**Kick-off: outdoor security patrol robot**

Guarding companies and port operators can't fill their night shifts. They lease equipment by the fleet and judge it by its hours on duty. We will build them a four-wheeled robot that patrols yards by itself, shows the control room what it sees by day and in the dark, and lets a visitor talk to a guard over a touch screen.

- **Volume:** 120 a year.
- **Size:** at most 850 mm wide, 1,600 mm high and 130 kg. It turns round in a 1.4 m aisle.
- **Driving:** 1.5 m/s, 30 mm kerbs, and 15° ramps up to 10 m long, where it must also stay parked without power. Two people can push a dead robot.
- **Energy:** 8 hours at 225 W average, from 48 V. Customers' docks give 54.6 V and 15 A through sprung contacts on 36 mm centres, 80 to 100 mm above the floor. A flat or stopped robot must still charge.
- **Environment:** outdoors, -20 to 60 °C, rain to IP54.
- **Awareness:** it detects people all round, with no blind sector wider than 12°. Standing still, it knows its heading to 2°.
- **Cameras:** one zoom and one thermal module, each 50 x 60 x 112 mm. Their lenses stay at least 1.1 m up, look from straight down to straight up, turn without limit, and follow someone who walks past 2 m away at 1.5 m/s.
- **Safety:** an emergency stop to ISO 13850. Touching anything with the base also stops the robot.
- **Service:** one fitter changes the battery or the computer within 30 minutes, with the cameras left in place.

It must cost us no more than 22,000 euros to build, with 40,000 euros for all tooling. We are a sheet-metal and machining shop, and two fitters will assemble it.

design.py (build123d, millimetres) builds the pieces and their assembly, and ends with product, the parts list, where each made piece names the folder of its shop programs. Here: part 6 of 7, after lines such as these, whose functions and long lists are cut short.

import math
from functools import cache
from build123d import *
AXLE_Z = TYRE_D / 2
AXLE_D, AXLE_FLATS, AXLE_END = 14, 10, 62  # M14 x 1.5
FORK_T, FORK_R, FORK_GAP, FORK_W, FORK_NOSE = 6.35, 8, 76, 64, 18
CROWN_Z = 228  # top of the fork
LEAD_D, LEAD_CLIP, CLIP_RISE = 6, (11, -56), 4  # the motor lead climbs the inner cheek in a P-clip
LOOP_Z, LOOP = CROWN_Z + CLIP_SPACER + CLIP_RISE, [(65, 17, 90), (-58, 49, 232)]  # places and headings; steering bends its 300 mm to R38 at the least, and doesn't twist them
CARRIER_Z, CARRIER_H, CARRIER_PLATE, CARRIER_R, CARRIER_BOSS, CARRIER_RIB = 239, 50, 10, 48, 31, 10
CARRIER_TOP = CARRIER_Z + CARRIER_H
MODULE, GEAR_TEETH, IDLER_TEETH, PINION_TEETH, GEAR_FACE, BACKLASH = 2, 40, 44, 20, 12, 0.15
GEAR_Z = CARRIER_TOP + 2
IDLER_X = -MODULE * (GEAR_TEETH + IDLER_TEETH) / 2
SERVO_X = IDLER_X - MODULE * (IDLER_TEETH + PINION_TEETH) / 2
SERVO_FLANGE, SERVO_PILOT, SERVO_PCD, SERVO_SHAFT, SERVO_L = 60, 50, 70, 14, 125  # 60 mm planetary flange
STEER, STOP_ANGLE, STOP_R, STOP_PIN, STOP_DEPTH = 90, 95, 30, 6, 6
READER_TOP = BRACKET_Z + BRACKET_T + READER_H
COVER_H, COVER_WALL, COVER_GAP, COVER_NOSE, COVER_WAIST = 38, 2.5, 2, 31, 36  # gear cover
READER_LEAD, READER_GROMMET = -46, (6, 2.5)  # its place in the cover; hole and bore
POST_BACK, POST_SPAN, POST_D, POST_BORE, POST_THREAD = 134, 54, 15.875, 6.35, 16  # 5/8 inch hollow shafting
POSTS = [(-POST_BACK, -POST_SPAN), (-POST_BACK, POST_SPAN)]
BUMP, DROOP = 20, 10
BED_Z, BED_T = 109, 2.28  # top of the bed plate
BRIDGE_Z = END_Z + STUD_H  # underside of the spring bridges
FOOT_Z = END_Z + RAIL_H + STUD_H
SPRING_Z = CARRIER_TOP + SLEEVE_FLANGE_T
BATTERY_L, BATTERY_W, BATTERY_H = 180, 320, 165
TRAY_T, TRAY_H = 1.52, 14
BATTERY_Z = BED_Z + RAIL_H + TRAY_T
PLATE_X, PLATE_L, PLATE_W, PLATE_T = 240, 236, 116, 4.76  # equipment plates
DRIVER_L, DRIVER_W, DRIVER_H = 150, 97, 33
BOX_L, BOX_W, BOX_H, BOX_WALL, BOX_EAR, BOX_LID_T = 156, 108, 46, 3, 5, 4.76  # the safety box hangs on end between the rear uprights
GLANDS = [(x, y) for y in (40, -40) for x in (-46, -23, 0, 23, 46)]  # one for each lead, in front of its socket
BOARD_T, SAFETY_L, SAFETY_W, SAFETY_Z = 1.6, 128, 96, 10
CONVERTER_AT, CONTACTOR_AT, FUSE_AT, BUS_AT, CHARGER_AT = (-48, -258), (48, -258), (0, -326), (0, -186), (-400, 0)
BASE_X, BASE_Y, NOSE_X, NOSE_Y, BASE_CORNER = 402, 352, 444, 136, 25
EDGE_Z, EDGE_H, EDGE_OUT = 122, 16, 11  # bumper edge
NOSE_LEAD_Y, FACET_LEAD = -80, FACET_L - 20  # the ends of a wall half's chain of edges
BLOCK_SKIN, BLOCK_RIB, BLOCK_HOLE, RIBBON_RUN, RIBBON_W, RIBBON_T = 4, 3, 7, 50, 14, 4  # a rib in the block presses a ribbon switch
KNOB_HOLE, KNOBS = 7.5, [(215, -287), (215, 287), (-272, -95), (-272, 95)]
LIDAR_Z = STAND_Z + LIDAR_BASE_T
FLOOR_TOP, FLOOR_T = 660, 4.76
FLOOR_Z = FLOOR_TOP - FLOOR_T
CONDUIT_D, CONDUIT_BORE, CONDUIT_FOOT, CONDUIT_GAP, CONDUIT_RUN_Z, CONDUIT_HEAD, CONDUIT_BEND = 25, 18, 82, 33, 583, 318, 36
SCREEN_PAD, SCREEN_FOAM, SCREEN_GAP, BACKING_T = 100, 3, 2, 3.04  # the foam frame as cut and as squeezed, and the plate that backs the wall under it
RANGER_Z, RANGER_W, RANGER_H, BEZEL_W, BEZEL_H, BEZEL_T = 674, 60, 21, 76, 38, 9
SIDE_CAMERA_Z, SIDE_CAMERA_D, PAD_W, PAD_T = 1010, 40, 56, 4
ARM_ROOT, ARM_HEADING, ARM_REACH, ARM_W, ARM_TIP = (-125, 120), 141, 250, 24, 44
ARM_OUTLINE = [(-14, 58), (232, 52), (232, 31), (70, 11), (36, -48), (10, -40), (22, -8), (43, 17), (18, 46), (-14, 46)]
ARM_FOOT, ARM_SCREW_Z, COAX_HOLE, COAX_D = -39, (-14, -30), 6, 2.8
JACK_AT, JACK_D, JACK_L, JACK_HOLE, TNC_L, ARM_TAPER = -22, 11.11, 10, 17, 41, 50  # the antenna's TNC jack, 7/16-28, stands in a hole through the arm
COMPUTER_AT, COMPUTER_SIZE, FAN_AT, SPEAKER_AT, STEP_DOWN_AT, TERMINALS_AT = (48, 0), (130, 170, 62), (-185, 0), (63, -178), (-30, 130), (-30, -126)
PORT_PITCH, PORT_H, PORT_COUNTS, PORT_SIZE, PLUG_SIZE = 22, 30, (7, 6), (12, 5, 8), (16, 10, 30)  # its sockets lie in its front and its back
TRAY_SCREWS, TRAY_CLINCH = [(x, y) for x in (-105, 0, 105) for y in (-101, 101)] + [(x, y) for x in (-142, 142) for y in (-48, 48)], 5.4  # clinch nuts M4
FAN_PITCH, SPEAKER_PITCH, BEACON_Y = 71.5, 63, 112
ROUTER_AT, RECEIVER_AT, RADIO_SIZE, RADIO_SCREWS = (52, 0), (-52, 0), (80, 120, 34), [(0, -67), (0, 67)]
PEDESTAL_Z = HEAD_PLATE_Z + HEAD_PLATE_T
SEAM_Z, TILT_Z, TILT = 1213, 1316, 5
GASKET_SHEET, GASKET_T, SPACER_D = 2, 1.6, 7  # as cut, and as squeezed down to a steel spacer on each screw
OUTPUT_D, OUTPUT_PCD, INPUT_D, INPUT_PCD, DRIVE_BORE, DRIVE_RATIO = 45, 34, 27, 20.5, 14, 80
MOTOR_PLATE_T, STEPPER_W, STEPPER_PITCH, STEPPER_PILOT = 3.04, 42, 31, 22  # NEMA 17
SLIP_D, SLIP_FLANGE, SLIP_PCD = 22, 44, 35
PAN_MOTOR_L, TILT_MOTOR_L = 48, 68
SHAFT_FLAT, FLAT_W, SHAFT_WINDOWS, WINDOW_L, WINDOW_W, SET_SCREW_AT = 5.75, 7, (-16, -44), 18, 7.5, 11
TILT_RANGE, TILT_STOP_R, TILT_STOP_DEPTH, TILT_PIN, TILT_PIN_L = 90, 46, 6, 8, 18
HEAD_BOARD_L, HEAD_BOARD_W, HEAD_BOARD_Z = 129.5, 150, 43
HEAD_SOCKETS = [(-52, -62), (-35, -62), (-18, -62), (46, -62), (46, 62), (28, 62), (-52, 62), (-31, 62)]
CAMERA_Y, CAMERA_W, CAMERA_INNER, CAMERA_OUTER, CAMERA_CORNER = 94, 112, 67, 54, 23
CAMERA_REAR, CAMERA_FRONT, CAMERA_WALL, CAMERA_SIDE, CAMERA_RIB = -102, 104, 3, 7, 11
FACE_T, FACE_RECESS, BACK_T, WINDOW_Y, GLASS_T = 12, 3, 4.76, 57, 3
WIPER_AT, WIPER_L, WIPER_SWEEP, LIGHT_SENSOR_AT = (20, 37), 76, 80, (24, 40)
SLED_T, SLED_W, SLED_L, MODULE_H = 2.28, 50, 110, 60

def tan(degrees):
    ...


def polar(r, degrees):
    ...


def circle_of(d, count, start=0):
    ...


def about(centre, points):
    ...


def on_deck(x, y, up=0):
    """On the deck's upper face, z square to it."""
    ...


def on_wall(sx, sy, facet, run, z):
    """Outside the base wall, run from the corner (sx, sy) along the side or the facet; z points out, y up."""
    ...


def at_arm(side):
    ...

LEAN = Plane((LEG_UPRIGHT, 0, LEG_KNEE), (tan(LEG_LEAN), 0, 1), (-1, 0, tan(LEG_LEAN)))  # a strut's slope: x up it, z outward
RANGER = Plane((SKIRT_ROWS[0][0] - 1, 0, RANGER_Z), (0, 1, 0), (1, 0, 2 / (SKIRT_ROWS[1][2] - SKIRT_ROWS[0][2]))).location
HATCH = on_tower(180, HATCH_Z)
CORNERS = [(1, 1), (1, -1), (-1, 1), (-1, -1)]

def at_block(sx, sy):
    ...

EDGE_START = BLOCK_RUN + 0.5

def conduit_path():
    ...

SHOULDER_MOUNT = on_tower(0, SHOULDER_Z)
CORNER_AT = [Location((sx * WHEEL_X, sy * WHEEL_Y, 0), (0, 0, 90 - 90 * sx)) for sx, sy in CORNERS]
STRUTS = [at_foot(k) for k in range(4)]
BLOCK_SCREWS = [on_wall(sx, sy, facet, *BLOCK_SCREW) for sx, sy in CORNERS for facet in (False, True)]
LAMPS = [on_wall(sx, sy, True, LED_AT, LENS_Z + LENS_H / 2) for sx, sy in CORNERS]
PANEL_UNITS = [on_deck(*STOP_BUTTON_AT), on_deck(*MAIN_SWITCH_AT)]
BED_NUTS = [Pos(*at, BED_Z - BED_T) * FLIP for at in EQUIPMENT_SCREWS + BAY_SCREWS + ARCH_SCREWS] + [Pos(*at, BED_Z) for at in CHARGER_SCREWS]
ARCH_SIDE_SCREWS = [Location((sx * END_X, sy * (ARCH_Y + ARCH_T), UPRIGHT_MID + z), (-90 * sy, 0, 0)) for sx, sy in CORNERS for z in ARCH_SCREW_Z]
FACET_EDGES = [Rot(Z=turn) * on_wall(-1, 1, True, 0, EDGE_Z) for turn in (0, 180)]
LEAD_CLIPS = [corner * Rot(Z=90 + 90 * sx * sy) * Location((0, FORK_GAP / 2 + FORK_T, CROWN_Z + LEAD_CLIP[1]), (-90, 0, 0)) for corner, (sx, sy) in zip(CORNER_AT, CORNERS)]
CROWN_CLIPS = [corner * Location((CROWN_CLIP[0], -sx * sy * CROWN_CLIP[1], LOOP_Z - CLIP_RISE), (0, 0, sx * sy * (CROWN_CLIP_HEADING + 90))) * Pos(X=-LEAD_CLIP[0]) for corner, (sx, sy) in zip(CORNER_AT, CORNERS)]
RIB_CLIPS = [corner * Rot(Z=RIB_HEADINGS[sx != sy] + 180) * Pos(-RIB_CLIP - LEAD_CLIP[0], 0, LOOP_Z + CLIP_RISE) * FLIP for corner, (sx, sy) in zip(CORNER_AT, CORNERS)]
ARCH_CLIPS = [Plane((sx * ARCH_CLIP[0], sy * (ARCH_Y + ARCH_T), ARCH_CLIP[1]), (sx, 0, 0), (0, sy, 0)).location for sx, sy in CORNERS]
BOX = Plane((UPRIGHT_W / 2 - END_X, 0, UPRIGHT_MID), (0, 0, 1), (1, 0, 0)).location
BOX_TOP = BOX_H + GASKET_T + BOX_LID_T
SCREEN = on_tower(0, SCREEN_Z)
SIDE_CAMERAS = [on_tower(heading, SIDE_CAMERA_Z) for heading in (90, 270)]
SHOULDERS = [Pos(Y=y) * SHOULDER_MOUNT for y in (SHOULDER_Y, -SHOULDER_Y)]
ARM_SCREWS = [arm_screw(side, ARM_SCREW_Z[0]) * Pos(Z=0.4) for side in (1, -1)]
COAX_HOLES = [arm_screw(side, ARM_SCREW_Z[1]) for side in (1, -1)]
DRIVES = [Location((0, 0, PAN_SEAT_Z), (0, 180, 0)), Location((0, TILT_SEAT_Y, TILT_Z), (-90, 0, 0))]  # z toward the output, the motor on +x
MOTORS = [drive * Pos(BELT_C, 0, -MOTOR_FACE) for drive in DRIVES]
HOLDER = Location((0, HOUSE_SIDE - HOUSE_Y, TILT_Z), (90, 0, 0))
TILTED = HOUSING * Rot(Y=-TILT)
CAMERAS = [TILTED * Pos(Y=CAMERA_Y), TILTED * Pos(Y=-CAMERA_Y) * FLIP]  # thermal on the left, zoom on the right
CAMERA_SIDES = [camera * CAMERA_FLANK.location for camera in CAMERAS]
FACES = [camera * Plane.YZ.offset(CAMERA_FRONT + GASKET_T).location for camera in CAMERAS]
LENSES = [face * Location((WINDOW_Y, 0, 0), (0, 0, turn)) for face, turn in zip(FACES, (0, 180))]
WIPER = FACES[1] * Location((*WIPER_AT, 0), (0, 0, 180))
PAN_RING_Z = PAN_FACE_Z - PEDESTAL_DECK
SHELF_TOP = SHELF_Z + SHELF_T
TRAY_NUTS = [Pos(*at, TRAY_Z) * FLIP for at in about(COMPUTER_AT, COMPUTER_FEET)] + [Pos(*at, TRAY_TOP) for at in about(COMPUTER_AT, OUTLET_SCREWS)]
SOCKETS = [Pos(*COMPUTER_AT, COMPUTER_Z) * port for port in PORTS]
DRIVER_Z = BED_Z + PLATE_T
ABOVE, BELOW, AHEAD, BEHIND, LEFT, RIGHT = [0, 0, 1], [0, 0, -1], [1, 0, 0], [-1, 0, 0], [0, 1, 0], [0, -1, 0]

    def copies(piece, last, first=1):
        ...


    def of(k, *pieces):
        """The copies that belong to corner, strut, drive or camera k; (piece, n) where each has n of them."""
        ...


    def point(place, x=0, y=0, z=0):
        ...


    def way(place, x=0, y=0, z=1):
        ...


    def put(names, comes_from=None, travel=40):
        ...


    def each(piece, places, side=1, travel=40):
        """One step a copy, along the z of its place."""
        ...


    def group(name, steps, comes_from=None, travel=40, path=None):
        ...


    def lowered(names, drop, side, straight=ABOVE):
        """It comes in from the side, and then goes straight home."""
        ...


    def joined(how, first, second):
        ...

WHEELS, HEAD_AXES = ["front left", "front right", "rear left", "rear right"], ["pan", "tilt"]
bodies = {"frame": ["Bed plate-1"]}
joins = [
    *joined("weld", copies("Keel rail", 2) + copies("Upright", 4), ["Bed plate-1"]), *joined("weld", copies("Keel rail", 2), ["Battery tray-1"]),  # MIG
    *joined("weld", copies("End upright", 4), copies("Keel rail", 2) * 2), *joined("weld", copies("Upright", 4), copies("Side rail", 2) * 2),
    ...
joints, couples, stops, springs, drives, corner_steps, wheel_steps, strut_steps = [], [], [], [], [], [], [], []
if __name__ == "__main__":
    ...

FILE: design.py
    for k, (name, corner) in enumerate(zip(WHEELS, CORNER_AT)):
        carrier_body, fork_body, idler_body, pinion_body, wheel_body = [f"{name} {part}" for part in ("carrier", "fork", "idler", "pinion", "wheel")]
        bodies[carrier_body] = of(k, "Carrier", ("Guide sleeve", 2), ("Upper guide bush", 2), ("Lower guide bush", 2), ("Upper scraper", 2), ("Lower scraper", 2), ("Spring seat", 2), "Damper rod", ("Kingpin bearing outer ring", 2), "Kingpin seal",
                                  ("Reader standoff, thread lock", 2), "Reader bracket", ("Bracket screw, thread lock", 2), "Steering encoder reader", ("Reader screw", 2),
                                  "Idler pin", "Idler nut", "Idler bearing inner ring", "Idler circlip", "Steering servo", ("Servo screw, thread lock", 4),
                                  "Gear cover", ("Gear cover screw", 3), "Reader lead grommet", "Rib clip", "Rib clip spacer", "Rib clip screw, thread lock")
        bodies[fork_body] = of(k, "Kingpin", ("Kingpin bearing inner ring", 2), "Kingpin plug", "Kingpin key", "Steering gear", "Steering stop pin", "Kingpin nut, thread lock", "Steering encoder ring", ("Fork cheek", 2),
                               ("Fork screw, thread lock", 4), "Hub motor axle", ("Axle nut, thread lock", 2), "Lead clip", "Lead clip screw", "Crown clip", "Crown clip spacer", "Crown clip screw, thread lock")
        bodies[idler_body] = of(k, "Idler gear", "Idler bearing outer ring")
        bodies[pinion_body] = of(k, "Steering servo shaft", "Pinion", "Pinion washer", "Pinion screw, thread lock")
        bodies[wheel_body] = of(k, "Hub motor rotor", "Tyre")
        joins += [
            *joined("press", of(k, "Kingpin seal", ("Kingpin bearing outer ring", 2)), of(k, "Carrier")),
            *joined("press", of(k, "Kingpin plug", "Reader lead grommet"), of(k, "Kingpin", "Gear cover")),
            *joined("glue", of(k, ("Guide sleeve", 2), "Steering encoder ring"), of(k, "Carrier", "Carrier", "Kingpin")),  # retaining compound
            *joined("press", of(k, ("Upper scraper", 2), ("Lower scraper", 2)), of(k, ("Guide sleeve", 2)) * 2),  # they shut the bushes and their grease in
            *joined("press", of(k, ("Rebound stop", 2), ("Bump stop", 2)), of(k, ("Guide post", 2)) * 2),
            *joined("press", of(k, "Steering stop pin", "Idler bearing outer ring"), of(k, "Steering gear", "Idler gear")),
            *joined("weld", of(k, ("Strut leg", 2), ("Strut leg", 2)), of(k, "Strut foot", "Strut foot", "Strut web", "Strut web")),  # TIG
            *joined("glue", of(k, "Strut trim", "Foot cap"), of(k, "Strut web", "Strut foot")),  # silicone, so that the cap pries off the foot screw
        ]
        joints += [
            {"name": f"{name} suspension", "type": "slide", "on": "frame", "moves": carrier_body, "at": point(corner, -POST_BACK, 0, CARRIER_Z), "axis": ABOVE, "range": [-DROOP, BUMP]},
            {"name": f"{name} steering", "type": "hinge", "on": carrier_body, "moves": fork_body, "at": point(corner, z=CROWN_Z), "axis": ABOVE, "range": [-STEER, STEER]},
            {"name": idler_body, "type": "hinge", "on": carrier_body, "moves": idler_body, "at": point(corner, IDLER_X, 0, GEAR_Z), "axis": ABOVE},
            {"name": pinion_body, "type": "hinge", "on": carrier_body, "moves": pinion_body, "at": point(corner, SERVO_X, 0, GEAR_Z), "axis": ABOVE},
            {"name": wheel_body, "type": "hinge", "on": fork_body, "moves": wheel_body, "at": point(corner, z=AXLE_Z), "axis": LEFT},
        ]
        couples += [
            {"follows": idler_body, "drive": f"{name} steering", "ratio": -GEAR_TEETH / IDLER_TEETH, "between": of(k, "Idler gear", "Steering gear")},
            {"follows": pinion_body, "drive": idler_body, "ratio": -IDLER_TEETH / PINION_TEETH, "between": of(k, "Pinion", "Idler gear")},
        ]
        stops += [{"joint": f"{name} suspension", "at": at, "between": [f"{face}-{2 * k + 1}", f"{stop} stop-{2 * k + 1}"]} for at, face, stop in ((BUMP, "Spring seat", "Bump"), (-DROOP, "Guide sleeve", "Rebound"))]
        springs += [{"copy": copy, "from": [carrier_body, point(corner, *at, SPRING_Z)], "to": ["frame", point(corner, *at, BRIDGE_Z)]} for copy, at in zip(of(k, ("Suspension spring", 2)), POSTS)]
        drives += [
            {"joint": f"{name} steering", "by": of(k, "Steering servo", "Steering servo shaft"), "rated": 15, "peak": 25, "speed": 180},
            {"joint": wheel_body, "by": of(k, "Hub motor axle", "Hub motor rotor"), "rated": 7, "peak": 18, "speed": 1146, "brake": True},  # a ramp of 15 degrees asks 7.8 N m for a short time
        ]
        lower, upper = [[f"Kingpin bearing {part} ring-{2 * k + n}" for part in ("inner", "outer")] for n in (1, 2)]
        outer_cheek, inner_cheek = of(k, ("Fork cheek", 2))[::math.prod(CORNERS[k])]
        corner_steps += group(f"{name} corner", [
            put(of(k, "Carrier")), *[put(copy, BELOW, 20) for copy in of(k, "Rib clip spacer", "Rib clip", "Rib clip screw, thread lock")],
            put(of(k, ("Guide sleeve", 2)), ABOVE, 170), put(of(k, ("Upper guide bush", 2)), ABOVE, 60), put(of(k, ("Lower guide bush", 2)), BELOW, 60),
            put(of(k, ("Upper scraper", 2)), ABOVE), put(of(k, ("Lower scraper", 2)), BELOW), put(of(k, ("Spring seat", 2)), ABOVE),
            put(upper, ABOVE), put(lower, BELOW), put(of(k, "Kingpin seal"), BELOW),
            put(of(k, "Kingpin"), BELOW, 100), put(of(k, "Kingpin plug"), BELOW), {"put": of(k, "Kingpin key"), "path": [way(corner, 4, 0, 0), [0, 0, 50]]},
            *group(f"{name} gear", [put(of(k, "Steering gear")), put(of(k, "Steering stop pin"), BELOW, 20)], ABOVE, 50),
            put(of(k, "Kingpin nut, thread lock"), ABOVE), put(of(k, "Steering encoder ring"), ABOVE),
            put(of(k, "Steering servo", "Steering servo shaft"), BELOW, 180), put(of(k, ("Servo screw, thread lock", 4)), ABOVE),
            put(of(k, "Idler pin"), ABOVE), put(of(k, "Idler nut"), BELOW, 50),
            *group(f"{name} idler gear", [put(of(k, "Idler gear")), put(of(k, "Idler bearing inner ring", "Idler bearing outer ring"), BELOW)], ABOVE),
            put(of(k, "Idler circlip"), ABOVE), put(of(k, "Pinion"), ABOVE), put(of(k, "Pinion washer"), ABOVE), put(of(k, "Pinion screw, thread lock"), ABOVE),
            put(of(k, ("Reader standoff, thread lock", 2)), ABOVE), put(of(k, "Reader bracket"), ABOVE), put(of(k, "Steering encoder reader"), ABOVE),
            put(of(k, ("Reader screw", 2)), ABOVE), put(of(k, ("Bracket screw, thread lock", 2)), ABOVE),
            *group(f"{name} gear cover", [put(of(k, "Gear cover")), put(of(k, "Reader lead grommet"), ABOVE)], ABOVE, 50),
            put(of(k, ("Gear cover screw", 3)), ABOVE, 50), put(outer_cheek, BELOW, 100),
            *group(f"{name} inner cheek", [put(inner_cheek), *[put(copy, ABOVE, 20) for copy in of(k, "Crown clip spacer", "Crown clip", "Crown clip screw, thread lock")]], BELOW, 100),
            put(of(k, ("Fork screw, thread lock", 4)), BELOW, 160),
            put(of(k, "Damper body", "Damper rod"), BELOW, 170), put(of(k, ("Guide post", 2)), ABOVE, 220), put(of(k, ("Rebound stop", 2)), BELOW),
            put(of(k, ("Bump stop", 2)), ABOVE, 60), put(of(k, ("Suspension spring", 2)), ABOVE, 80),
        ], ABOVE, 320)
        wheel_steps += [put(of(k, "Hub motor axle", "Hub motor rotor", "Tyre"), BELOW, 140), *[put(copy, way(corner, 0, side, 0), 20) for copy, side in zip(of(k, ("Axle nut, thread lock", 2)), (1, -1))],
                        put(of(k, "Lead clip"), way(LEAD_CLIPS[k]), 20), put(of(k, "Lead clip screw"), way(LEAD_CLIPS[k]), 20)]  # the lead passes no hole: it is laid into its clips with its plug on
        outward = way(STRUTS[k] * LEAN.location)
        strut_steps += group(f"{name} strut", [
            put(of(k, "Strut foot")), put(of(k, ("Strut leg", 2)), way(STRUTS[k], 1, 0, 0)), put(of(k, "Strut web"), outward), put(of(k, "Strut trim"), outward),
            *([put(of(k - 2, ("Conduit clip", 2)), [-v for v in outward], 60)] if k > 1 else []),
        ], outward, 200)

    bodies["pan"] = ["Pan collar-1", "Pan housing-1", "Pan motor-1", "Tilt motor-1", "Cable tube-1", "Tube collar-1", "Tube set screw, thread lock-1", "Tube bearing inner ring-1", "Pan encoder ring-1", "Slip ring rotor-1",
                     "Slip ring sleeve-1", "Tilt encoder reader-1", "Bearing holder-1", "Tilt bearing outer ring-1", "Tilt seal-1", "Head board-1", *copies("Head reader screw", 4, 3),
                     *of(0, ("Pan collar screw, thread lock", 4), ("Reducer housing", 2), ("Clamp ring", 2), ("Reducer screw, thread lock", 16), ("Motor plate spacer", 8), ("Motor plate", 2), ("Motor plate screw, thread lock", 8),
                         ("Motor screw", 8), ("Timing belt", 2), ("Cable tube screw", 2), ("Holder screw, thread lock", 4), ("Housing gasket", 2), ("Cover spacer", 10), ("Housing cover", 2), ("Housing cover screw", 10), ("Vent plug", 2))]
    bodies["tilt"] = ["Reducer output-2", *of(0, "Drive hub", "Face seal", "Bearing hub", "Cross tube", "Tilt bearing inner ring", "Tilt encoder ring", "Thermal face", "Zoom face", "Thermal window", "Zoom window", "Light sensor",
                      "Thermal camera", "Zoom camera", "Wiper motor", ("Hub key", 2), ("Hub set screw, thread lock", 2), ("Camera housing", 2), ("Tilt stop pin", 2), ("Drive hub screw, thread lock", 8), ("Bearing hub screw, thread lock", 8), ("Hole plug", 2),
                      ("Camera gasket", 4), ("Camera spacer", 16), ("Camera back", 2), ("Camera back screw", 8), ("Camera face screw", 8), ("Camera sled", 2), ("Sled screw, thread lock", 4), ("Module screw, thread lock", 4), ("Sun shield", 2),
                      ("Sun shield spacer", 4), ("Sun shield screw", 4))]
    bodies["wiper"] = ["Wiper motor shaft-1", "Wiper arm-1", "Wiper nut, thread lock-1", "Blade holder-1", "Wiper blade-1"]
    joints += [
        {"name": "pan", "type": "hinge", "on": "frame", "moves": "pan", "at": [0, 0, SEAM_Z], "axis": ABOVE},
        {"name": "tilt", "type": "hinge", "on": "pan", "moves": "tilt", "at": [0, 0, TILT_Z], "axis": RIGHT, "range": [-TILT_RANGE - TILT, TILT_RANGE - TILT]},
        {"name": "wiper", "type": "hinge", "on": "tilt", "moves": "wiper", "at": point(WIPER), "axis": way(WIPER), "range": [0, WIPER_SWEEP]},
    ]
    drives += [{"joint": "wiper", "by": ["Wiper motor-1", "Wiper motor shaft-1"], "rated": 0.3, "peak": 0.6, "speed": 120}]
    for k, (name, speed) in enumerate(zip(HEAD_AXES, (60, 40))):
        motor = [f"{name.title()} motor-1", f"{name.title()} motor shaft-1"]
        bodies[f"{name} input"] = of(k, "Reducer input", "Reducer pulley", ("Reducer pulley screw, thread lock", 3))
        bodies[f"{name} rotor"] = [motor[1], *of(k, "Motor pulley", "Pulley set screw, thread lock")]
        joints += [{"name": f"{name} {part}", "type": "hinge", "on": "pan", "moves": f"{name} {part}", "at": point(place), "axis": way(place)} for part, place in (("input", DRIVES[k]), ("rotor", MOTORS[k]))]
        couples += [
            {"follows": f"{name} input", "drive": name, "ratio": DRIVE_RATIO if k else -DRIVE_RATIO, "between": of(k, "Reducer input", "Reducer output" if k else "Reducer housing"), "unit": True},
            {"follows": f"{name} rotor", "drive": f"{name} input", "between": of(k, "Motor pulley", "Reducer pulley"), "belt": f"Timing belt-{k + 1}"},
        ]
        drives += [{"joint": name, "by": motor, "rated": 7.8, "peak": 23, "speed": speed, "brake": name == "tilt"}]  # 120 to 1; the drivers run at 0.7 A, and give 1.5 A for a second at most, which keeps to the reducer's peak

    def drive_steps(k, motor, path, extra=()):
        """A drive is built and its belt tensioned on the bench; it goes in as one, and its screws follow from outside."""
        front, back, end = way(DRIVES[k]), way(DRIVES[k], z=-1), way(DRIVES[k], 1, 0, 0)
        return [*group(f"{motor} drive", [
            put(of(k, "Reducer housing", "Reducer output", "Reducer input")), put(of(k, "Clamp ring"), back, 60), put(of(k, ("Motor plate spacer", 4)), back),
            put(of(k, "Reducer pulley"), back, 30), put(of(k, ("Reducer pulley screw, thread lock", 3)), back, 30),
            *group(motor, [put(of(k, "Motor plate")), *extra, put([f"{motor}-1", f"{motor} shaft-1"], back), put(of(k, ("Motor screw", 4)), front), put(of(k, "Motor pulley"), front), put(of(k, "Pulley set screw, thread lock"), end)], back),
            put(of(k, ("Motor plate screw, thread lock", 4)), back), {"put": of(k, "Timing belt"), "in_place": "wound"},  # it is endless, and is laid round both pulleys as the plate goes on
        ], path=path), put(of(k, ("Reducer screw, thread lock", 8)), front)]

    def camera_steps(k, kind, extra):
        flank, ahead, behind = way(CAMERA_SIDES[k]), way(FACES[k]), way(FACES[k], z=-1)
        return [
            *group(f"{kind} housing", [put(of(k, "Camera housing")), put(of(k, "Tilt stop pin"), [-v for v in flank])], flank),
            put(copies(("Drive hub screw, thread lock", "Bearing hub screw, thread lock")[k], 8), flank, 130), put(of(k, "Hole plug"), flank), put(f"Camera gasket-{2 * k + 1}", ahead), put(of(2 * k, ("Camera spacer", 4)), ahead),
            *group(f"{kind} insert", [put(f"{kind} face-1"), put(f"{kind} window-1", ahead), put(of(k, "Camera sled"), behind), put(of(k, ("Sled screw, thread lock", 2)), behind, 130), put(f"{kind} camera-1", behind, 130),
                                      put(of(k, ("Module screw, thread lock", 2)), way(LENSES[k], 0, -1, 0)), *extra], ahead, 140),
            put(of(k, ("Camera face screw", 4)), ahead), put(f"Camera gasket-{2 * k + 2}", behind), put(of(2 * k + 1, ("Camera spacer", 4)), behind),
            put(of(k, "Camera back"), behind), put(of(k, ("Camera back screw", 4)), behind),
            put(of(k, ("Sun shield spacer", 2)), flank), put(of(k, "Sun shield"), flank, 120), put(of(k, ("Sun shield screw", 2)), flank),
        ]

    lens_way = way(FACES[1])
    head_steps = [
        put("Pan collar-1"), put("Pan housing-1", ABOVE), put(copies("Pan collar screw, thread lock", 4), BELOW),
        *drive_steps(0, "Pan motor", [[0, 0, 54], [-130, 0, 0]], [put("Tube collar-1", ABOVE), put(copies("Cable tube screw", 2), BELOW)]),
        *group("pedestal", [put("Pedestal-1"), put("Pan seal-1", ABOVE), put(["Tube bearing inner ring-1", "Tube bearing outer ring-1"], BELOW, 60)], BELOW, 60), put(copies("Pan output screw, thread lock", 8), BELOW, 60),
        put("Cable tube-1", BELOW, 140), put("Tube set screw, thread lock-1", AHEAD, 70), put("Pan encoder ring-1", BELOW, 60), put("Pan encoder reader-1", BELOW, 60), put(copies("Head reader screw", 2), BELOW, 60),
        *group("tilt bearing", [put("Bearing holder-1"), put(["Tilt bearing inner ring-1", "Tilt bearing outer ring-1"], RIGHT), put("Tilt seal-1", RIGHT),
                                *group("bearing hub", [put("Bearing hub-1"), put("Hub key-2", RIGHT)], RIGHT, 50),
                                put("Tilt encoder ring-1", LEFT), put("Tilt encoder reader-1", LEFT), put(copies("Head reader screw", 4, 3), LEFT)], path=[[0, 33, 0], [120, 0, 0]]),
        put(copies("Holder screw, thread lock", 4), RIGHT), *drive_steps(1, "Tilt motor", [[0, -13.5, 0], [120, 0, 0]]),
        *group("cross tube", [put("Cross tube-1"), *group("drive hub", [put("Drive hub-1"), put("Hub key-1", LEFT)], LEFT), put("Face seal-1", LEFT), put("Hub set screw, thread lock-1", way(TILTED))], LEFT, 230),
        put("Hub set screw, thread lock-2", way(TILTED)),
        # The slip ring's bare leads are threaded up the tube as its plate goes on; they get their plugs in the open housing and cameras.
        *group("head plate", [put("Head plate-1"), put(["Slip ring stator-1", "Slip ring rotor-1"], ABOVE), put(copies("Slip ring screw", 3), ABOVE), put("Slip ring sleeve-1", ABOVE)], BELOW, 60),
        put(copies("Head plate screw", 2), BELOW), put("Head board-1", AHEAD, 150),
        *camera_steps(0, "Thermal", [put("Light sensor-1", lens_way)]),
        *camera_steps(1, "Zoom", [put(["Wiper motor-1", "Wiper motor shaft-1"], [-v for v in lens_way], 130),
                                  *group("wiper", [put("Blade holder-1"), put("Wiper arm-1", lens_way), put("Wiper blade-1", [-v for v in lens_way])], lens_way), put("Wiper nut, thread lock-1", lens_way)]),
        *[step for k, end in enumerate((AHEAD, BEHIND)) for step in (put(of(k, "Housing gasket"), end), put(of(k, ("Cover spacer", 5)), end), put(of(k, "Housing cover"), end), put(of(k, ("Housing cover screw", 5), "Vent plug"), end))],
    ]
    deck_steps = [
        put("Front deck-1"), put("Rear deck-1", BEHIND), put("Deck coaming-1", ABOVE), put("Wall seal-1", BELOW), put("Wall seal-2", BELOW), *each("Lid standoff", [on_deck(*at) for at in KNOBS], -1, 20),
        put(["Emergency stop body-1", "Emergency stop head-1"], way(PANEL_UNITS[0])), put("Main switch-1", way(PANEL_UNITS[1])), *each("Panel nut", PANEL_UNITS, -1),
        put("Emergency stop contacts-1", way(PANEL_UNITS[0], z=-1)),
    ]

    def wall_steps(k, lenses):
        """Wall half k with its two corners. The halves go on last, so that battery, fuses, boards and steering are reached with the rest in place."""
        steps = [put(f"Base wall-{k + 1}"), put(of(k, ("Side lug", 2), "Seam lug"), BELOW, 220), put(of(k, ("Bed lug", 4)), BELOW), put(of(k, ("Lug clinch nut", 4), ("Lug grommet", 3)), ABOVE, 10)]
        for n, lens in zip((k, k + 2), lenses):
            out, screws = way(at_block(*CORNERS[n]), 1, 0, 0), list(zip(of(n, ("Clinch nut", 2)), of(n, ("Block collar", 2)), of(n, ("Block screw", 2)), BLOCK_SCREWS[2 * n:]))
            steps += [*[put(clinch, way(at, z=-1), 10) for clinch, *_, at in screws], put(lens, out), put(of(n, "Corner lamp"), way(LAMPS[n], z=-1), 20),
                      put(of(n, "Ribbon switch"), out), put(of(n, "Corner block"), out), *[put(copy, way(at)) for _, *pair, at in screws for copy in pair]]
        steps += [put(of(k, "Side safety edge"), (LEFT, RIGHT)[k]), put(of(k, "End safety edge"), (AHEAD, BEHIND)[k]), put(of(k, "Facet safety edge"), way(FACET_EDGES[k]))]
        return group(f"wall {k + 1}", steps, path=[[0, 0, 2], [520 * v for v in (LEFT, RIGHT)[k]]])

    tower_steps = [
        put("Tower-1"), put(copies("Hatch rivet nut", 8), way(HATCH)), put("Hatch gasket-1", way(HATCH)), put("Screen backing-1", way(SCREEN, z=-1), 15), put("Screen gasket-1", way(SCREEN)), put(copies("Screen spacer", 4), way(SCREEN)),
        put(["Screen-1", "Screen glass-1"], way(SCREEN)), put(copies("Screen screw", 4), way(SCREEN, z=-1), 15),
        *each("Camera pad", SIDE_CAMERAS), *each("Side camera O-ring", SIDE_CAMERAS), *each("Side camera", SIDE_CAMERAS), *each("Side camera nut", SIDE_CAMERAS, -1, 20),
        put(copies("Beacon strip", 2), ABOVE), put("Lamp band-1", ABOVE, 60), put("Cap-1", ABOVE), put("Cap gasket-1", ABOVE),
        *group("shield", [put("Shield-1"), put("Microphone-1", way(SHOULDER_MOUNT, z=-1))], AHEAD, 80),
        *each("Radio antenna O-ring", SHOULDERS), *each("Radio antenna", SHOULDERS, travel=60), *each("Radio antenna nut", SHOULDERS, -1, 20),
        *[put(f"{side} antenna arm-1", way(at_arm(sign), 1, 0, 0)) for side, sign in (("Left", 1), ("Right", -1))], *each("Antenna arm screw", ARM_SCREWS, travel=20), *each("Antenna lead plug", COAX_HOLES, travel=20),
        *[step for k in (0, 1) for step in group(f"antenna {k + 1}", [put(of(k, "Satellite antenna", "Satellite antenna radome")), put(of(k, "Antenna plug"), BELOW, 20)], ABOVE, 50)], put(copies("Antenna bolt", 2), BELOW),
    ]
    order = [
        put("Bed plate-1"), *each("Bed clinch nut", BED_NUTS, travel=10), put(copies("Keel rail", 2), ABOVE), put("Battery tray-1", ABOVE), put(copies("End upright", 4) + copies("Upright", 4), ABOVE),
        put(copies("Side rail", 2), ABOVE), put(copies("End rail", 2), ABOVE), put(copies("Frame stud", 8) + copies("Deck post", 4), ABOVE), put(copies("Wall stud", 6), BELOW),
        put(copies("Deck pad", 4), ABOVE), put(copies("Clamp rod", 2), ABOVE), put(copies("Rod nut", 2), ABOVE, 220), put(copies("Rod nut", 4, 3), BELOW),
        put(copies("Equipment plate", 2), ABOVE, 280), put(copies("Equipment screw, thread lock", 8), ABOVE), put(copies("Wheel driver", 2), ABOVE, 280), put(copies("Driver screw, thread lock", 8), ABOVE),
        lowered(["Converter-1", "Contactor-1", "Precharge relay-1", "Main fuse-1", "Bus block-1"], 80, RIGHT), put(["Key switch fuse-1", "Charge fuse-1"], ABOVE, 280),
        lowered(copies("Bay screw", 8) + copies("Bay screw", 14, 13), 80, RIGHT), put(copies("Bay screw", 12, 9), ABOVE),
        put(["Left arch-1", "Right arch-2"], LEFT, 270), put(["Right arch-1", "Left arch-2"], RIGHT, 270), put(copies("Arch foot screw", 8), ABOVE), *each("Arch side screw", ARCH_SIDE_SCREWS, travel=20),
        *each("Arch clip", ARCH_CLIPS, travel=20), *each("Arch clip screw", ARCH_CLIPS, travel=20), *each("Arch clip nut", ARCH_CLIPS, -1, 20),
        *group("safety box", [put("Safety box-1"), put("Safety board-1", way(BOX)), put(copies("Board screw", 4), way(BOX), 50), put("Box gasket-1", way(BOX)), put(copies("Box spacer", 4), way(BOX)),
                              put("Box lid-1", way(BOX)), put(copies("Box screw", 4), way(BOX)), put([*copies("Cable gland", len(GLANDS)), "Box vent plug-1"], way(BOX))], path=[[30, 0, 0], [0, 0, 230]]),
        put(copies("Box ear screw", 4), AHEAD),
        put("Charging contacts-1", BELOW), put(copies("Charging contact screw", 2), BELOW), *corner_steps, put(copies("Lower post screw, thread lock", 8) + copies("Damper screw, thread lock", 4), BELOW),
        *[step for k in (0, 1) for step in group(f"bridge {k + 1}", [put(of(k, "Spring bridge")), put(of(1 - k, ("Bridge clinch nut", 2)), BELOW)], ABOVE)],
        put(copies("Bridge screw, thread lock", 4) + copies("Upper post screw, thread lock", 8), ABOVE), *wheel_steps,
        *group("lidar stand", [put("Lidar stand-1"), put(copies("Stand clinch nut", 4), BELOW), put("Lidar grommet-1", ABOVE)], ABOVE), put(copies("Stand screw, thread lock", 4), ABOVE),
        *group("lidar", [put("Lidar base-1"), put("Lid seal-1", ABOVE), put(["Lidar-1", "Lidar window-1"], ABOVE), put(copies("Lidar screw", 3), BELOW)], ABOVE), put(copies("Lidar base screw", 4), ABOVE),
        *group("deck", deck_steps, ABOVE, 260), put(copies("Deck screw", 4), ABOVE),
        put(copies("Foot boss", 4), ABOVE), put(copies("Conduit", 2), ABOVE), *strut_steps,
        put(copies("Foot screw, thread lock", 4), ABOVE, 300), *[lowered([f"Foot cap-{k + 1}"], 12, way(at, -1, 0, 0)) for k, at in enumerate(STRUTS)],  # the robot is slung by the four strut feet
        *group("mast", [
            put("Floor plate-1"), put(copies("Mast tube", 4, 3), ABOVE), put("Shelf-1", AHEAD, 300), put(copies("Mast tube", 2), AHEAD, 150), put("Mast plate-1", ABOVE),
            {"put": ["Floor rim seal-1"], "in_place": "wound"}, put(["Loudspeaker-1", "Fan-1", "Step-down converter-1", "Fused terminals-1"], ABOVE, 520), lowered(["Low-voltage terminals-1"], 5, LEFT),
            put(copies("Speaker screw", 4) + copies("Fan screw", 4) + copies("Floor unit screw", 6), ABOVE, 520), put(["Router-1", "Satellite receiver-1"], LEFT, 200), lowered(copies("Shelf screw", 4), 45, LEFT),
        ], ABOVE), put(copies("Strut screw, thread lock", 8), ABOVE),
        *group("covers", [
            put("Skirt-1"), put("Ranger bezel-1", way(RANGER)), put("Ultrasonic ranger-1", way(RANGER)), put("Collar-1", ABOVE), put(copies("Skirt spacer", 4), BELOW),
            put(copies("Collar washer", 4), ABOVE), put(copies("Collar screw", 4), ABOVE),
            *[put(f"{kind} strap-{k + 1}", way(Rot(Z=turn + 180 * k), -1, 0, 0), 20) for kind, turn in (("End", 0), ("Side", 90)) for k in (0, 1)],
            *group("tower", tower_steps, ABOVE),
        ], ABOVE, 520), put(copies("Skirt screw", 4), BELOW),
        *group("head", head_steps, ABOVE, 60), *[lowered([f"Pedestal screw, thread lock-{k + 1}"], 32, side) for k, side in enumerate((BEHIND, BEHIND, AHEAD, AHEAD))],
        # What follows comes off for service with the rest in place. The computer is plugged in under the floor, on leads long enough for that.
        *group("computer", [put("Computer tray-1"), *each("Tray clinch nut", TRAY_NUTS, travel=10), put("Tray gasket-1", ABOVE), put(copies("Tray spacer", len(TRAY_SCREWS)), ABOVE), put(copies("Computer buffer", 4), ABOVE),
                            put("Computer-1", ABOVE), put(copies("Computer screw", 4), ABOVE, 70), *each("Computer plug", SOCKETS, travel=20)], path=[[0, 0, -78], [160, 0, 0], [0, 0, -18], [300, 0, 0]]),
        put(copies("Tray screw, thread lock", len(TRAY_SCREWS)), BELOW), *[put(of(0, pair), BELOW) for pair in (("Filter frame", 2), ("Filter screw", 8), ("Filter mat", 2), ("Filter grille", 2))],
        put("Tower hatch-1", way(HATCH)), put(copies("Hatch screw", 8), way(HATCH)),
        {"put": ["Battery-1"], "path": [[0, 0, TRAY_H - 1], [0, 540, 0]]}, {"put": ["Battery clamp-1"], "path": [[0, 0, 20], [0, 100, 0], [0, 0, 170], [0, 350, 0]]},
        {"put": copies("Clamp nut", 2), "path": [[0, 0, 20], [0, 100, 0], [0, 0, 170], [0, 350, 0]]},
        *wall_steps(0, ["Left lens-1", "Right lens-2"]), *wall_steps(1, ["Right lens-1", "Left lens-2"]), put(copies("Wall screw, thread lock", 6), BELOW, 230),
        put(copies("Shell washer", 8), BELOW), put(copies("Shell screw, thread lock", 8), BELOW),
        *group("right lid", [put("Right deck lid-1"), put(["Front gutter-1", "Rear gutter-1"], BELOW)], path=[[0, 0, 3], [0, -400, 0]]),
        {"put": ["Left deck lid-1"], "path": [[0, 0, 3], [0, 400, 0]]}, *each("Lid knob", [on_deck(*at) for at in KNOBS], travel=20),
    ]

    def cable(d, colour, *runs, bend=None):
        """A run is a body and the corners of the cable's way on it, which are rounded; between two runs the cable hangs free."""
        through = []
        for body, *corners in runs:
            corners = [Vector(*corner) for corner in corners]
            legs = [b - a for a, b in zip(corners, corners[1:])]
            wanted = [0, *[(bend or 3.6 * d) * tan(a.get_angle(b) / 2) for a, b in zip(legs, legs[1:])], 0]
            room = [min(1, (leg.length - 0.5) / (a + b or 0.1)) for leg, a, b in zip(legs, wanted, wanted[1:])]
            cut = [0, *[t * min(a, b) for t, a, b in zip(wanted[1:], room, room[1:])], 0]
            for start, leg, a, b in zip(corners, legs, cut, cut[1:]):
                along = leg.normalized()
                through += [[body, [round(v, 2) for v in start + along * s], [round(v, 4) for v in along]] for s in (a, leg.length - b)]
        return {"d": d, "finish": f"{colour} rubber", "through": through}

    def on(place, *points):
        return [point(place, *p) for p in points]

    def hoop(start, level, end):
        """Up from one terminal, across, and down to another."""
        return [start, (*start[:2], level), (*end[:2], level), end]

    def gland_way(k, out):
        """From its socket on the safety board out through gland k; each lead then dips, so that water drips off it."""
        return on(BOX, (*GLANDS[k], SAFETY_Z + BOARD_T), (*GLANDS[k], BOX_TOP + out))

    def round_the_box(k, x, dip=9):
        """Out of gland k, and back past the box's side."""
        start, turn = gland_way(k, 36)
        y, z = math.copysign(BOX_W / 2 + 8, turn[1]), turn[2] - dip
        return [start, turn, (turn[0], y, z), (x, y, z)]

    def riser(k, aside, level=FLOOR_Z + 70):
        """From over the rear corner's gear cover up through conduit k."""
        path = conduit_path()
        return on(STRUTS[k], (CONDUIT_FOOT, aside, -33), *[(x, aside, z) for x, z in path[1:-1]], (CONDUIT_HEAD, aside, level - FOOT_Z))

    def board_way(socket, end, y, level=TILT_Z + 32):
        """From under the head board round its end, and down into a socket."""
        top = TILT_Z + HEAD_BOARD_Z + BOARD_T
        return [(end * 76, y, level), (end * 76, y, top + 18), (*socket, top + 18), (*socket, top)]

    # Rails: 48 V, battery through the 60 A main fuse (10 mm2). The contactor passes it to the bus block: two wheel drivers, which draw 20 A each at most (30 A fuse, 4 mm2),
    #   and four steering servos, 3 A each (5 A fuse, 1 mm2); with the converter's 5 A that is 57 A. The drivers loop CAN on to the servos.
    # Precharge: the stop rail first closes the precharge relay, which fills the drives' 6 mF from the 10 A fuse through 6.8 ohm (8 A, 9 J, 0.15 s, 1.5 mm2; the idling drives drop 2.2 V on it). It passes the rail on
    #   to the contactor's coil once the bus is within 4 V of the battery (80 A of inrush at most), and gives up after 1 s on a shorted bus. The mirror contact's cores run through it unbroken.
    # Charging, 54.6 V 15 A from the dock: the contacts through their own 20 A fuse (4 mm2) to the battery's side of the main fuse, so that a flat or stopped robot charges with its drives dead.
    # 24 V 15 A, converter behind the 10 A fuse and the key switch: safety board 2.5 A (corner lamps, and the stop rail), and by the right conduit the tower's fused terminals:
    #   computer 2 A, step-down converter 3 A, head board and cameras 0.6 A through the slip ring.
    # Stop rail, 24 V behind the safety board's two force-guided relays: precharge relay and contactor coil, the drivers' enable line, and by the right conduit and two ways of the slip ring
    #   the pan and tilt motors, the tilt brake and the wiper, 2 A. The stop button (two channels) and the safety edges drop it; all spring brakes then close.
    #   The board reads both relays and the contactor's mirror contact back. Each wall half's three edges and two ribbon switches form one chain, which ends in 8k2.
    #   Each kind of lead has a socket that takes no other: supply JST VH 2, head motors VH 3, lamps XH 2, computer XH 3, contactor XH 4, drives XH 5, stop button XH 6, edges PH 2.
    # 12 V 10 A, step-down converter through the low-voltage terminals: router, satellite receiver, screen, beacons, side cameras, ranger, lidar. 12 V 2 A, head board: cameras.
    # Hub motors, their encoders and brakes: one hybrid lead each, in a free loop round the kingpin to the wheel driver. Steering encoders: the servo's second input.
    # Pan and tilt motors, tilt brake, both head encoders, wiper, light sensor: head board, on the computer's RS-485. Head cameras: Ethernet through the slip ring.
    #   The head board's sockets: supply JST XH 6, cameras XH 5, motors XH 4, brake XH 2, encoders PH 4, wiper and light sensor PH 6.
    # Signals of the side cameras, ranger and beacons; microphone, loudspeaker, fan: computer. Antennas: router and satellite receiver. CAN and the lidar's two cables rise in the left conduit.
    # The battery's four heavy leads, the three charging leads, the two precharge leads and the four leads to the converter are single cores; every other cable holds its own return.
    # No cable crosses the battery's way out but the left wall's own. Cable ties, and plugs other than the computer's and the satellite antennas', aren't drawn
    POLE_Z, FUSE_Z, BUS_Z, POST_Z, CONVERTER_Z, TRUNK_Z = BATTERY_Z + BATTERY_H + 5, BED_Z + 26, BED_Z + 30, BED_Z + 62, BED_Z + 32, 330
    DRIVER_END, SWITCH_FOOT = PLATE_X - (DRIVER_L - 24) / 2, [on(PANEL_UNITS[1], (x, 0, -80), (x, 0, -34)) for x in (-4, 4)]
    DRIVER_TOP, SHOE_Z, RELAY_Z = DRIVER_Z + DRIVER_H, BED_Z - BED_T + 10, BED_Z + 30
    cables = [
        cable(7, "red", ["frame", (55, -143, POLE_Z), (55, -205, POLE_Z), (25, -326, 230), (25, -326, FUSE_Z)]),
        cable(7, "red", ["frame", *hoop((-25, -326, FUSE_Z), 205, (48, -272, POST_Z))]),
        cable(7, "red", ["frame", *hoop((48, -244, POST_Z), 215, (22, -180, BUS_Z))]),
        cable(7, "black", ["frame", (-55, -143, POLE_Z), (-55, -186, POLE_Z), (-18, -180, 200), (-18, -180, BUS_Z)]),
        *[cable(10, "orange", ["frame", (sx * 37, -186, 128), (sx * 101, -186, 141), (sx * 101, -20, 141), (sx * DRIVER_END, -12, 130)]) for sx in (1, -1)],
        cable(4.5, "red", ["frame", (CHARGER_AT[0], -2.6, SHOE_Z), (CHARGER_AT[0], -2.6, 138), (-345, -57, 138), (-114, -57, 138), (-114, -150, 156), (-102, -220, 156), (-102, -220, FUSE_Z)]),
        cable(4.5, "red", ["frame", *hoop((-100, -260, FUSE_Z), 168, (12, -326, FUSE_Z))]),
        cable(4.5, "black", ["frame", (CHARGER_AT[0], 2.6, SHOE_Z), (CHARGER_AT[0], 2.6, 146), (-335, -55, 146), (-120, -55, 148), (-108, -178, 174), (-31, -178, 174), (-31, -178, BUS_Z)]),
        cable(3.5, "red", ["frame", *hoop((-10, -326, FUSE_Z), 185, (100, -260, FUSE_Z))]),
        cable(3.5, "red", ["frame", (97, -226, FUSE_Z), (97, -226, 250), (72, -180, TRUNK_Z), (-70, -84, TRUNK_Z), (-140, -84, 300), (-320, -84, 296), *SWITCH_FOOT[0]]),
        cable(3.5, "red", ["frame", (-48, -238, CONVERTER_Z), (-40, -225, TRUNK_Z), (-84, -100, TRUNK_Z), (-140, -89, 300), (-306, -89, 296), *SWITCH_FOOT[1]]),
        cable(3.5, "red", ["frame", (96, -238, FUSE_Z), (96, -238, 180), (76, -258, 180), (12, -258, 180), (12, -258, RELAY_Z)]),
        cable(3.5, "red", ["frame", *hoop((14, -228, RELAY_Z), 160, (20, -192, BUS_Z))]),
        cable(4, "grey", ["frame", *hoop((0, -262, RELAY_Z), 156, (27, -237, BED_Z + 8))]),
        cable(3.5, "black", ["frame", *hoop((-15, -230, CONVERTER_Z), 165, (0, -180, BUS_Z))]),
        cable(5, "grey", ["frame", *gland_way(0, 48), (-235, -64, 176), (-150, -64, 176), (-101, -100, 262), (-101, -178, 262), (-28, -262, 262), (-28, -262, CONVERTER_Z)]),
        cable(5, "grey", ["frame", *gland_way(3, 48), (-235, -64, 246), (-170, -64, 246), (-101, -90, 276), (-101, -174, 276), (0, -228, 276), (0, -228, RELAY_Z)]),
        cable(5, "violet", ["frame", *gland_way(7, 52), (-250, 0, 222), (-250, 0, DRIVER_TOP)]),
        cable(5, "yellow", ["frame", *gland_way(8, 52), (-255, 80, 240), (-300, 76, 300), (-334, 76, 340), *on(PANEL_UNITS[0], (0, -19, -35))]),
        cable(5, "violet", ["frame", (DRIVER_END, 40, 121), (-DRIVER_END, 40, 121)]),
        cable(3, "grey", ["frame", *round_the_box(5, -408, 30), (-408, 62, EDGE_Z), *on(FACET_EDGES[0], (FACET_LEAD, 0, -30), (FACET_LEAD, 0, -4))]),
        cable(3, "grey", ["frame", *round_the_box(6, -418), (-422, -NOSE_LEAD_Y, 160), (-422, -NOSE_LEAD_Y, EDGE_Z), (4 - NOSE_X, -NOSE_LEAD_Y, EDGE_Z)]),
        cable(3, "white", ["frame", *round_the_box(1, -426), (-426, -62, 300), *on(LAMPS[3], (0, 3, -26), (0, 3, -8))]),
        cable(3, "white", ["frame", *round_the_box(2, -412), (-412, 62, 225), (-412, 62, 300), *on(LAMPS[2], (0, 3, -26), (0, 3, -8))]),
        *[cable(3, "white", ["frame", *on(LAMPS[k], (0, -3, -8), (0, -3, -26)), (382, s * 342, 302), (-382, s * 342, 302), *on(LAMPS[k + 2], (0, -3, -26), (0, -3, -8))]) for k, s in enumerate((1, -1))],
        *[cable(2.5, "grey", ["frame", *[point(on_wall(*corner, facet, run, EDGE_Z), z=RIBBON_T / 2) for run in (RIBBON_RUN, EDGE_START)]]) for corner in CORNERS for facet in (False, True)],
    ]
    for name, corner, (sx, sy), crown, rib, arch in zip(WHEELS, CORNER_AT, CORNERS, CROWN_CLIPS, RIB_CLIPS, ARCH_CLIPS):
        inner, cover_top, nut_y, clip_y = -sx * sy, CARRIER_TOP + COVER_H, AXLE_END - 1.4, FORK_GAP / 2 + FORK_T + CLIP_RISE
        loop = [on(corner, *[(u, -inner * v, LOOP_Z) for u, v in about((x, y), [polar(run, heading) for run in (-1, 1)])]) for x, y, heading in LOOP]
        reader_z, socket = READER_TOP - 8.5, SERVO_X - SERVO_FLANGE / 2 - 12
        if sy > 0:
            supply = ([f"{name} carrier", *on(corner, (socket + 4, inner * 18, 195), (socket - 6, inner * 55, 195))], ["frame", (sx * 96.5, 70, 161), (sx * 96.5, -194, 161), (sx * 30, -194, 161), (sx * 30, -194, BUS_Z)])
        else:
            supply = ([f"{name} carrier", *on(corner, (socket, inner * 8, 200), (socket - 12, inner * 8, 200))], ["frame", (sx * 40, -198, 188), (sx * 10, -194, 185), (sx * 10, -194, BUS_Z)])
        cables += [
            cable(LEAD_D, "black", [f"{name} fork", *on(corner, (0, inner * nut_y, AXLE_Z + AXLE_D / 2), (0, inner * nut_y, 126), (0, inner * clip_y, 156), (0, inner * clip_y, 184)),
                                    *on(crown, (0, -inner * 56, CLIP_RISE), (0, inner * 5, CLIP_RISE))],
                  [f"{name} fork", *loop[0]], [f"{name} carrier", *loop[1]], [f"{name} carrier", *on(rib, (0, inner * 5, CLIP_RISE), (0, -inner * 5, CLIP_RISE))],
                  ["frame", *hoop(point(Pos(Z=-5) * arch, z=CLIP_RISE), 314, (sx * 200, sy * 36, DRIVER_TOP))], bend=20),
            cable(6, "orange", *supply),
            cable(4, "violet", [f"{name} carrier", *on(corner, (socket + 4, inner * 18, 210), (socket - 3, inner * 48, 210), (socket - 3, inner * 80, 210))],
                  ["frame", (sx * 160, sy * 28, 138), (sx * DRIVER_END, sy * 28, 136)]),
            cable(2.5, "grey", [f"{name} carrier", *on(corner, (-34, 0, reader_z), (READER_LEAD, 0, reader_z), (READER_LEAD, 0, cover_top + 11), (-150, -14, cover_top + 4), (-170, -56, cover_top + 4),
                                                       (-170, -56, 215), (-170, -SERVO_FLANGE / 2, 215))]),
        ]

    UNIT_Z, WAY_Z, BIGHT_Z, SLACK_Z, RADIO_Z, RADIO_TOP = FLOOR_TOP + 24, FLOOR_TOP + 30, (746, 792), 770, SHELF_TOP + 19, SHELF_TOP + RADIO_SIZE[2]

    def from_plug(k, level=SLACK_Z):
        """Out of the computer's plug k and up. The arch or bight that follows pays out as the tray comes down."""
        start, turn = on(SOCKETS[k], (0, 0, PLUG_SIZE[2]), (0, 0, PLUG_SIZE[2] + 24))
        return [start, turn, (*turn[:2], level)]

    def bight(k, x, y):
        """From plug k in over the computer, and back out to (x, y)."""
        return [*from_plug(k, BIGHT_Z[0]), *[(*point(SOCKETS[k], z=-45)[:2], z) for z in BIGHT_Z], (x, y, BIGHT_Z[1])]

    def to_radio(x, y):
        """Up beside the shelf, and in to the left end of the router or the receiver."""
        return [(x, y, 800), (x, y, RADIO_Z), (x, RADIO_SIZE[1] / 2, RADIO_Z)]

    cables += [
        cable(6, "orange", ["frame", (-68, -262, CONVERTER_Z), (-68, -262, TRUNK_Z + 10), (-84, -112, TRUNK_Z + 10), (-240, -84, TRUNK_Z + 10), (-310, -112, 354), *riser(3, -3), (-55, -118, 725), (-55, -118, WAY_Z)], bend=28),
        cable(4, "red", ["frame", *gland_way(4, 44), (-240, -44, 268), (-226, -60, 300), (-262, -72, 336), (-316, -104, 354), *riser(3, 3.2), (-70, -70, 805), (0, -32, 825), (0, -32, 920), (5, -4, 1020), (5, -4, PEDESTAL_Z)], bend=24),
        cable(5, "violet", ["frame", *gland_way(9, 44), (-236, 44, 268), (-222, 56, 304), (-262, 72, 336), (-318, 108, 354), *riser(2, -4.6, SLACK_Z), *from_plug(12)[::-1]], bend=24),
        cable(5, "blue", ["frame", (-2.5, 0, LIDAR_Z), (-2.5, 0, 400), (-2.5, 84, 340), (-240, 80, 340), (-311, 112, 354), *riser(2, 0.4), (-50, 116, 745), *to_radio(28, 116)], bend=28),
        cable(3, "orange", ["frame", (3, 0, LIDAR_Z), (3, 0, 400), (3, 92, 340), (-240, 87, 340), (-305, 116, 354), *riser(2, 4.6), (-70, 138, 735), (50, 138, 735), (50, 138, WAY_Z)], bend=28),
        cable(5, "orange", ["frame", *from_plug(7), (-5, -112, SLACK_Z), (-5, -112, WAY_Z)]),
        cable(5, "orange", ["frame", *hoop((-40, -112, WAY_Z), 836, (-40, 109, UNIT_Z))]),
        cable(5, "orange", ["frame", (7, 125, FLOOR_TOP + 14), (43, 125, FLOOR_TOP + 14)]),
        cable(3, "grey", ["frame", (-165, -40, 675), (-165, -56, 675), (-165, -56, SLACK_Z), *from_plug(9)[::-1]]),
        cable(3, "grey", ["frame", (*SPEAKER_AT, FLOOR_TOP + 36), (*SPEAKER_AT, 712), (SPEAKER_AT[0], -110, 712), (SPEAKER_AT[0], -110, SLACK_Z), *from_plug(1)[::-1]]),
        cable(5, "blue", ["frame", *bight(6, 72, 104), *to_radio(72, 104)[1:]]),
        cable(4, "grey", ["frame", *bight(11, -30, 100), *to_radio(-30, 100)[1:]]),
        cable(4, "orange", ["frame", (62, 126, WAY_Z), *to_radio(62, 126)[1:]]),
        cable(4, "orange", ["frame", (50, 126, WAY_Z), (50, 126, 760), *to_radio(-62, 126)]),
        cable(4, "orange", ["frame", *on(SCREEN, (5, 0, SCREEN_GAP), (5, 0, -40)), (150, 40, 800), (110, 112, 765), (110, 112, WAY_Z)]),
        cable(6, "black", ["frame", *on(SCREEN, (-4, 0, SCREEN_GAP), (-4, 0, -40)), *bight(3, 170, -4)[::-1]]),
        cable(2.5, "grey", ["frame", *on(SHOULDER_MOUNT, (0, 0, 1), (0, 0, -30)), (140, -30, 900), *bight(2, 150, -30)[::-1]]),
        cable(3, "grey", ["frame", *on(RANGER, (-3, 0, 0), (-3, 0, -35)), (195, -3, RANGER_Z), (195, 16, SLACK_Z), *from_plug(4)[::-1]]),
        cable(2.5, "orange", ["frame", *on(RANGER, (3, 0, 0), (3, 0, -30)), (215, 146, 680), (145, 146, 680), (135, 132, 680), (117, 132, 680)]),
        cable(3, "white", ["frame", (20, 5 - BEACON_Y, 1068), (20, -82, 1068), (20, -92, 980), (20, -100, 880), *bight(8, 20, -100)[::-1]]),
        cable(3, "orange", ["frame", (20, BEACON_Y - 5, 1068), (20, 82, 1068), (20, 92, 980), (74, 138, 880), (74, 138, WAY_Z)]),
        cable(3, "white", ["frame", (-24, 5 - BEACON_Y, 1068), (-24, BEACON_Y - 5, 1068)]),
        cable(4, "orange", ["frame", (-20, -118, WAY_Z), (-20, -118, 795), (0, -20, 805), (0, -20, 920), (-4, -5, 1020), (-4, -5, PEDESTAL_Z)]),
        cable(4, "violet", ["frame", *bight(10, -4, 4), (5, 4, 900), (5, 4, PEDESTAL_Z)]),
        cable(5, "blue", ["frame", (30, 16, RADIO_TOP), (30, 16, 950), (-4, 5, 1020), (-4, 5, PEDESTAL_Z)]),
        cable(2, "grey", ["frame", (-34, 0, PAN_RING_Z - 5), (-44, 0, PAN_RING_Z - 5), (-44, 0, PEDESTAL_Z + 14), (-SLIP_D / 2, 0, PEDESTAL_Z + 14)]),
    ]
    for k, s in enumerate((1, -1)):  # side cameras and antennas, left and right
        feed = [(104, 132, 880), (104, 138, 800), (104, 138, WAY_Z)] if s > 0 else [(84, -112, 880), (82, -112, 820), (82, 116, 820), (82, 116, WAY_Z)]
        cables += [
            cable(4, "black", ["frame", *on(SIDE_CAMERAS[k], (-3 * s, 0, PAD_T - 18), (-3 * s, 0, -36)), (98, s * 122, 880), *bight((5, 0)[k], 98, s * 122)[::-1]]),
            cable(2.5, "orange", ["frame", *on(SIDE_CAMERAS[k], (4 * s, -4, PAD_T - 18), (4 * s, -4, -28)), *feed]),
            cable(3, "black", ["frame", *on(SHOULDERS[k], (0, 0, -14), (0, 0, -34)), (126, s * 30, 960), (78, s * 30, 930), (78, s * 30, RADIO_TOP)]),
            cable(COAX_D, "black", ["frame", *on(at_arm(s), *[(ARM_REACH + JACK_AT, 0, z) for z in (ARM_OUTLINE[1][1] - TNC_L, 0)], (208, 0, 0), (196, 0, 31), (67, 0, 15.3), (46, 0, -27)), *on(COAX_HOLES[k], (0, 0, -8), (0, 0, 25)),
                                    (-126, s * 30, 960), (-78, s * 30, 930), (-78, s * 30, RADIO_TOP)]),
        ]

    SUPPLY, PAN_ANGLE, TILT_ANGLE, PAN_COILS, TILT_COILS, TILT_BRAKE, CAMERA_FEED, WIPER_FEED = HEAD_SOCKETS
    ROTOR_LEADS = [[(x, y, z) for z in (PEDESTAL_Z + 38, TILT_Z - 22)] for x, y in circle_of(3.95, 4, 45)]
    cables += [
        cable(3, "orange", ["pan", *ROTOR_LEADS[1], (-26, -28, TILT_Z - 16), (-26, -28, TILT_Z + 26), *board_way(SUPPLY, -1, -34, TILT_Z + 26)]),
        cable(2.5, "grey", ["pan", *ROTOR_LEADS[2], (-22, -40, TILT_Z - 16), (-26, -44, TILT_Z + 26), *board_way(PAN_ANGLE, -1, -40, TILT_Z + 26)]),
        cable(2.5, "grey", ["pan", *on(HOLDER, (-34, 0, -13), (-48, 0, -13)), (-52, -52, TILT_Z + 30), *board_way(TILT_ANGLE, -1, -46, TILT_Z + 30)]),
        cable(3, "black", ["pan", *on(MOTORS[0], (0, 0, -PAN_MOTOR_L), (0, 0, -PAN_MOTOR_L - 16)), *board_way(PAN_COILS, -1, -14)]),
        cable(3, "black", ["pan", *on(MOTORS[1], (-8, -STEPPER_W / 2, -30), (-8, -35, -30)), *board_way(TILT_COILS, 1, 2, TILT_Z + 35)]),
        cable(2.5, "red", ["pan", *on(MOTORS[1], (-8, -STEPPER_W / 2, -60), (-8, -35, -60)), *board_way(TILT_BRAKE, 1, -22, TILT_Z + 35)]),
    ]
    for k, s in enumerate((1, -1)):  # through the cross tube: Ethernet, 12 V, and the light sensor's or the wiper's lead
        module_back, own = CAMERA_FRONT + GASKET_T - SLED_L - 8, (LIGHT_SENSOR_AT, WIPER_AT)[k]
        starts = [
            [*ROTOR_LEADS[3 * k], (22, -12 - 30 * k, TILT_Z - 16), (22, -12 - 30 * k, TILT_Z + 10)],
            [*board_way(about(CAMERA_FEED, [(2.5 * s, 0)])[0], -1, 22 + 4 * s)[::-1], (-44, 4 * s - 6, TILT_Z + 32)],
            [*board_way(about(WIPER_FEED, [(2.5 * s, 0)])[0], -1, 36 + 4 * s, TILT_Z + 36)[::-1], (-40, 4 * s + 2, TILT_Z + 36)],
        ]
        ends = [*[on(CAMERAS[k], (module_back - 24, 23, z), (module_back - 24, WINDOW_Y, z), (module_back, WINDOW_Y, z)) for z in (-8, 8)], on(FACES[k], (*own, -85), (*own, -46 * k))]
        for n, (colour, start, end, (x, z)) in enumerate(zip(("blue", "orange", "grey"), starts, ends, circle_of(3.4, 3, 90))):
            y = SHAFT_WINDOWS[k] - s * (0.5 + 3 * n)
            cables += [cable(2.5, colour, ["pan", *start], ["tilt", *on(TILTED, (x, y, 12), (x, y, z), (x, s * (CAMERA_Y + 25), z)), *end])]
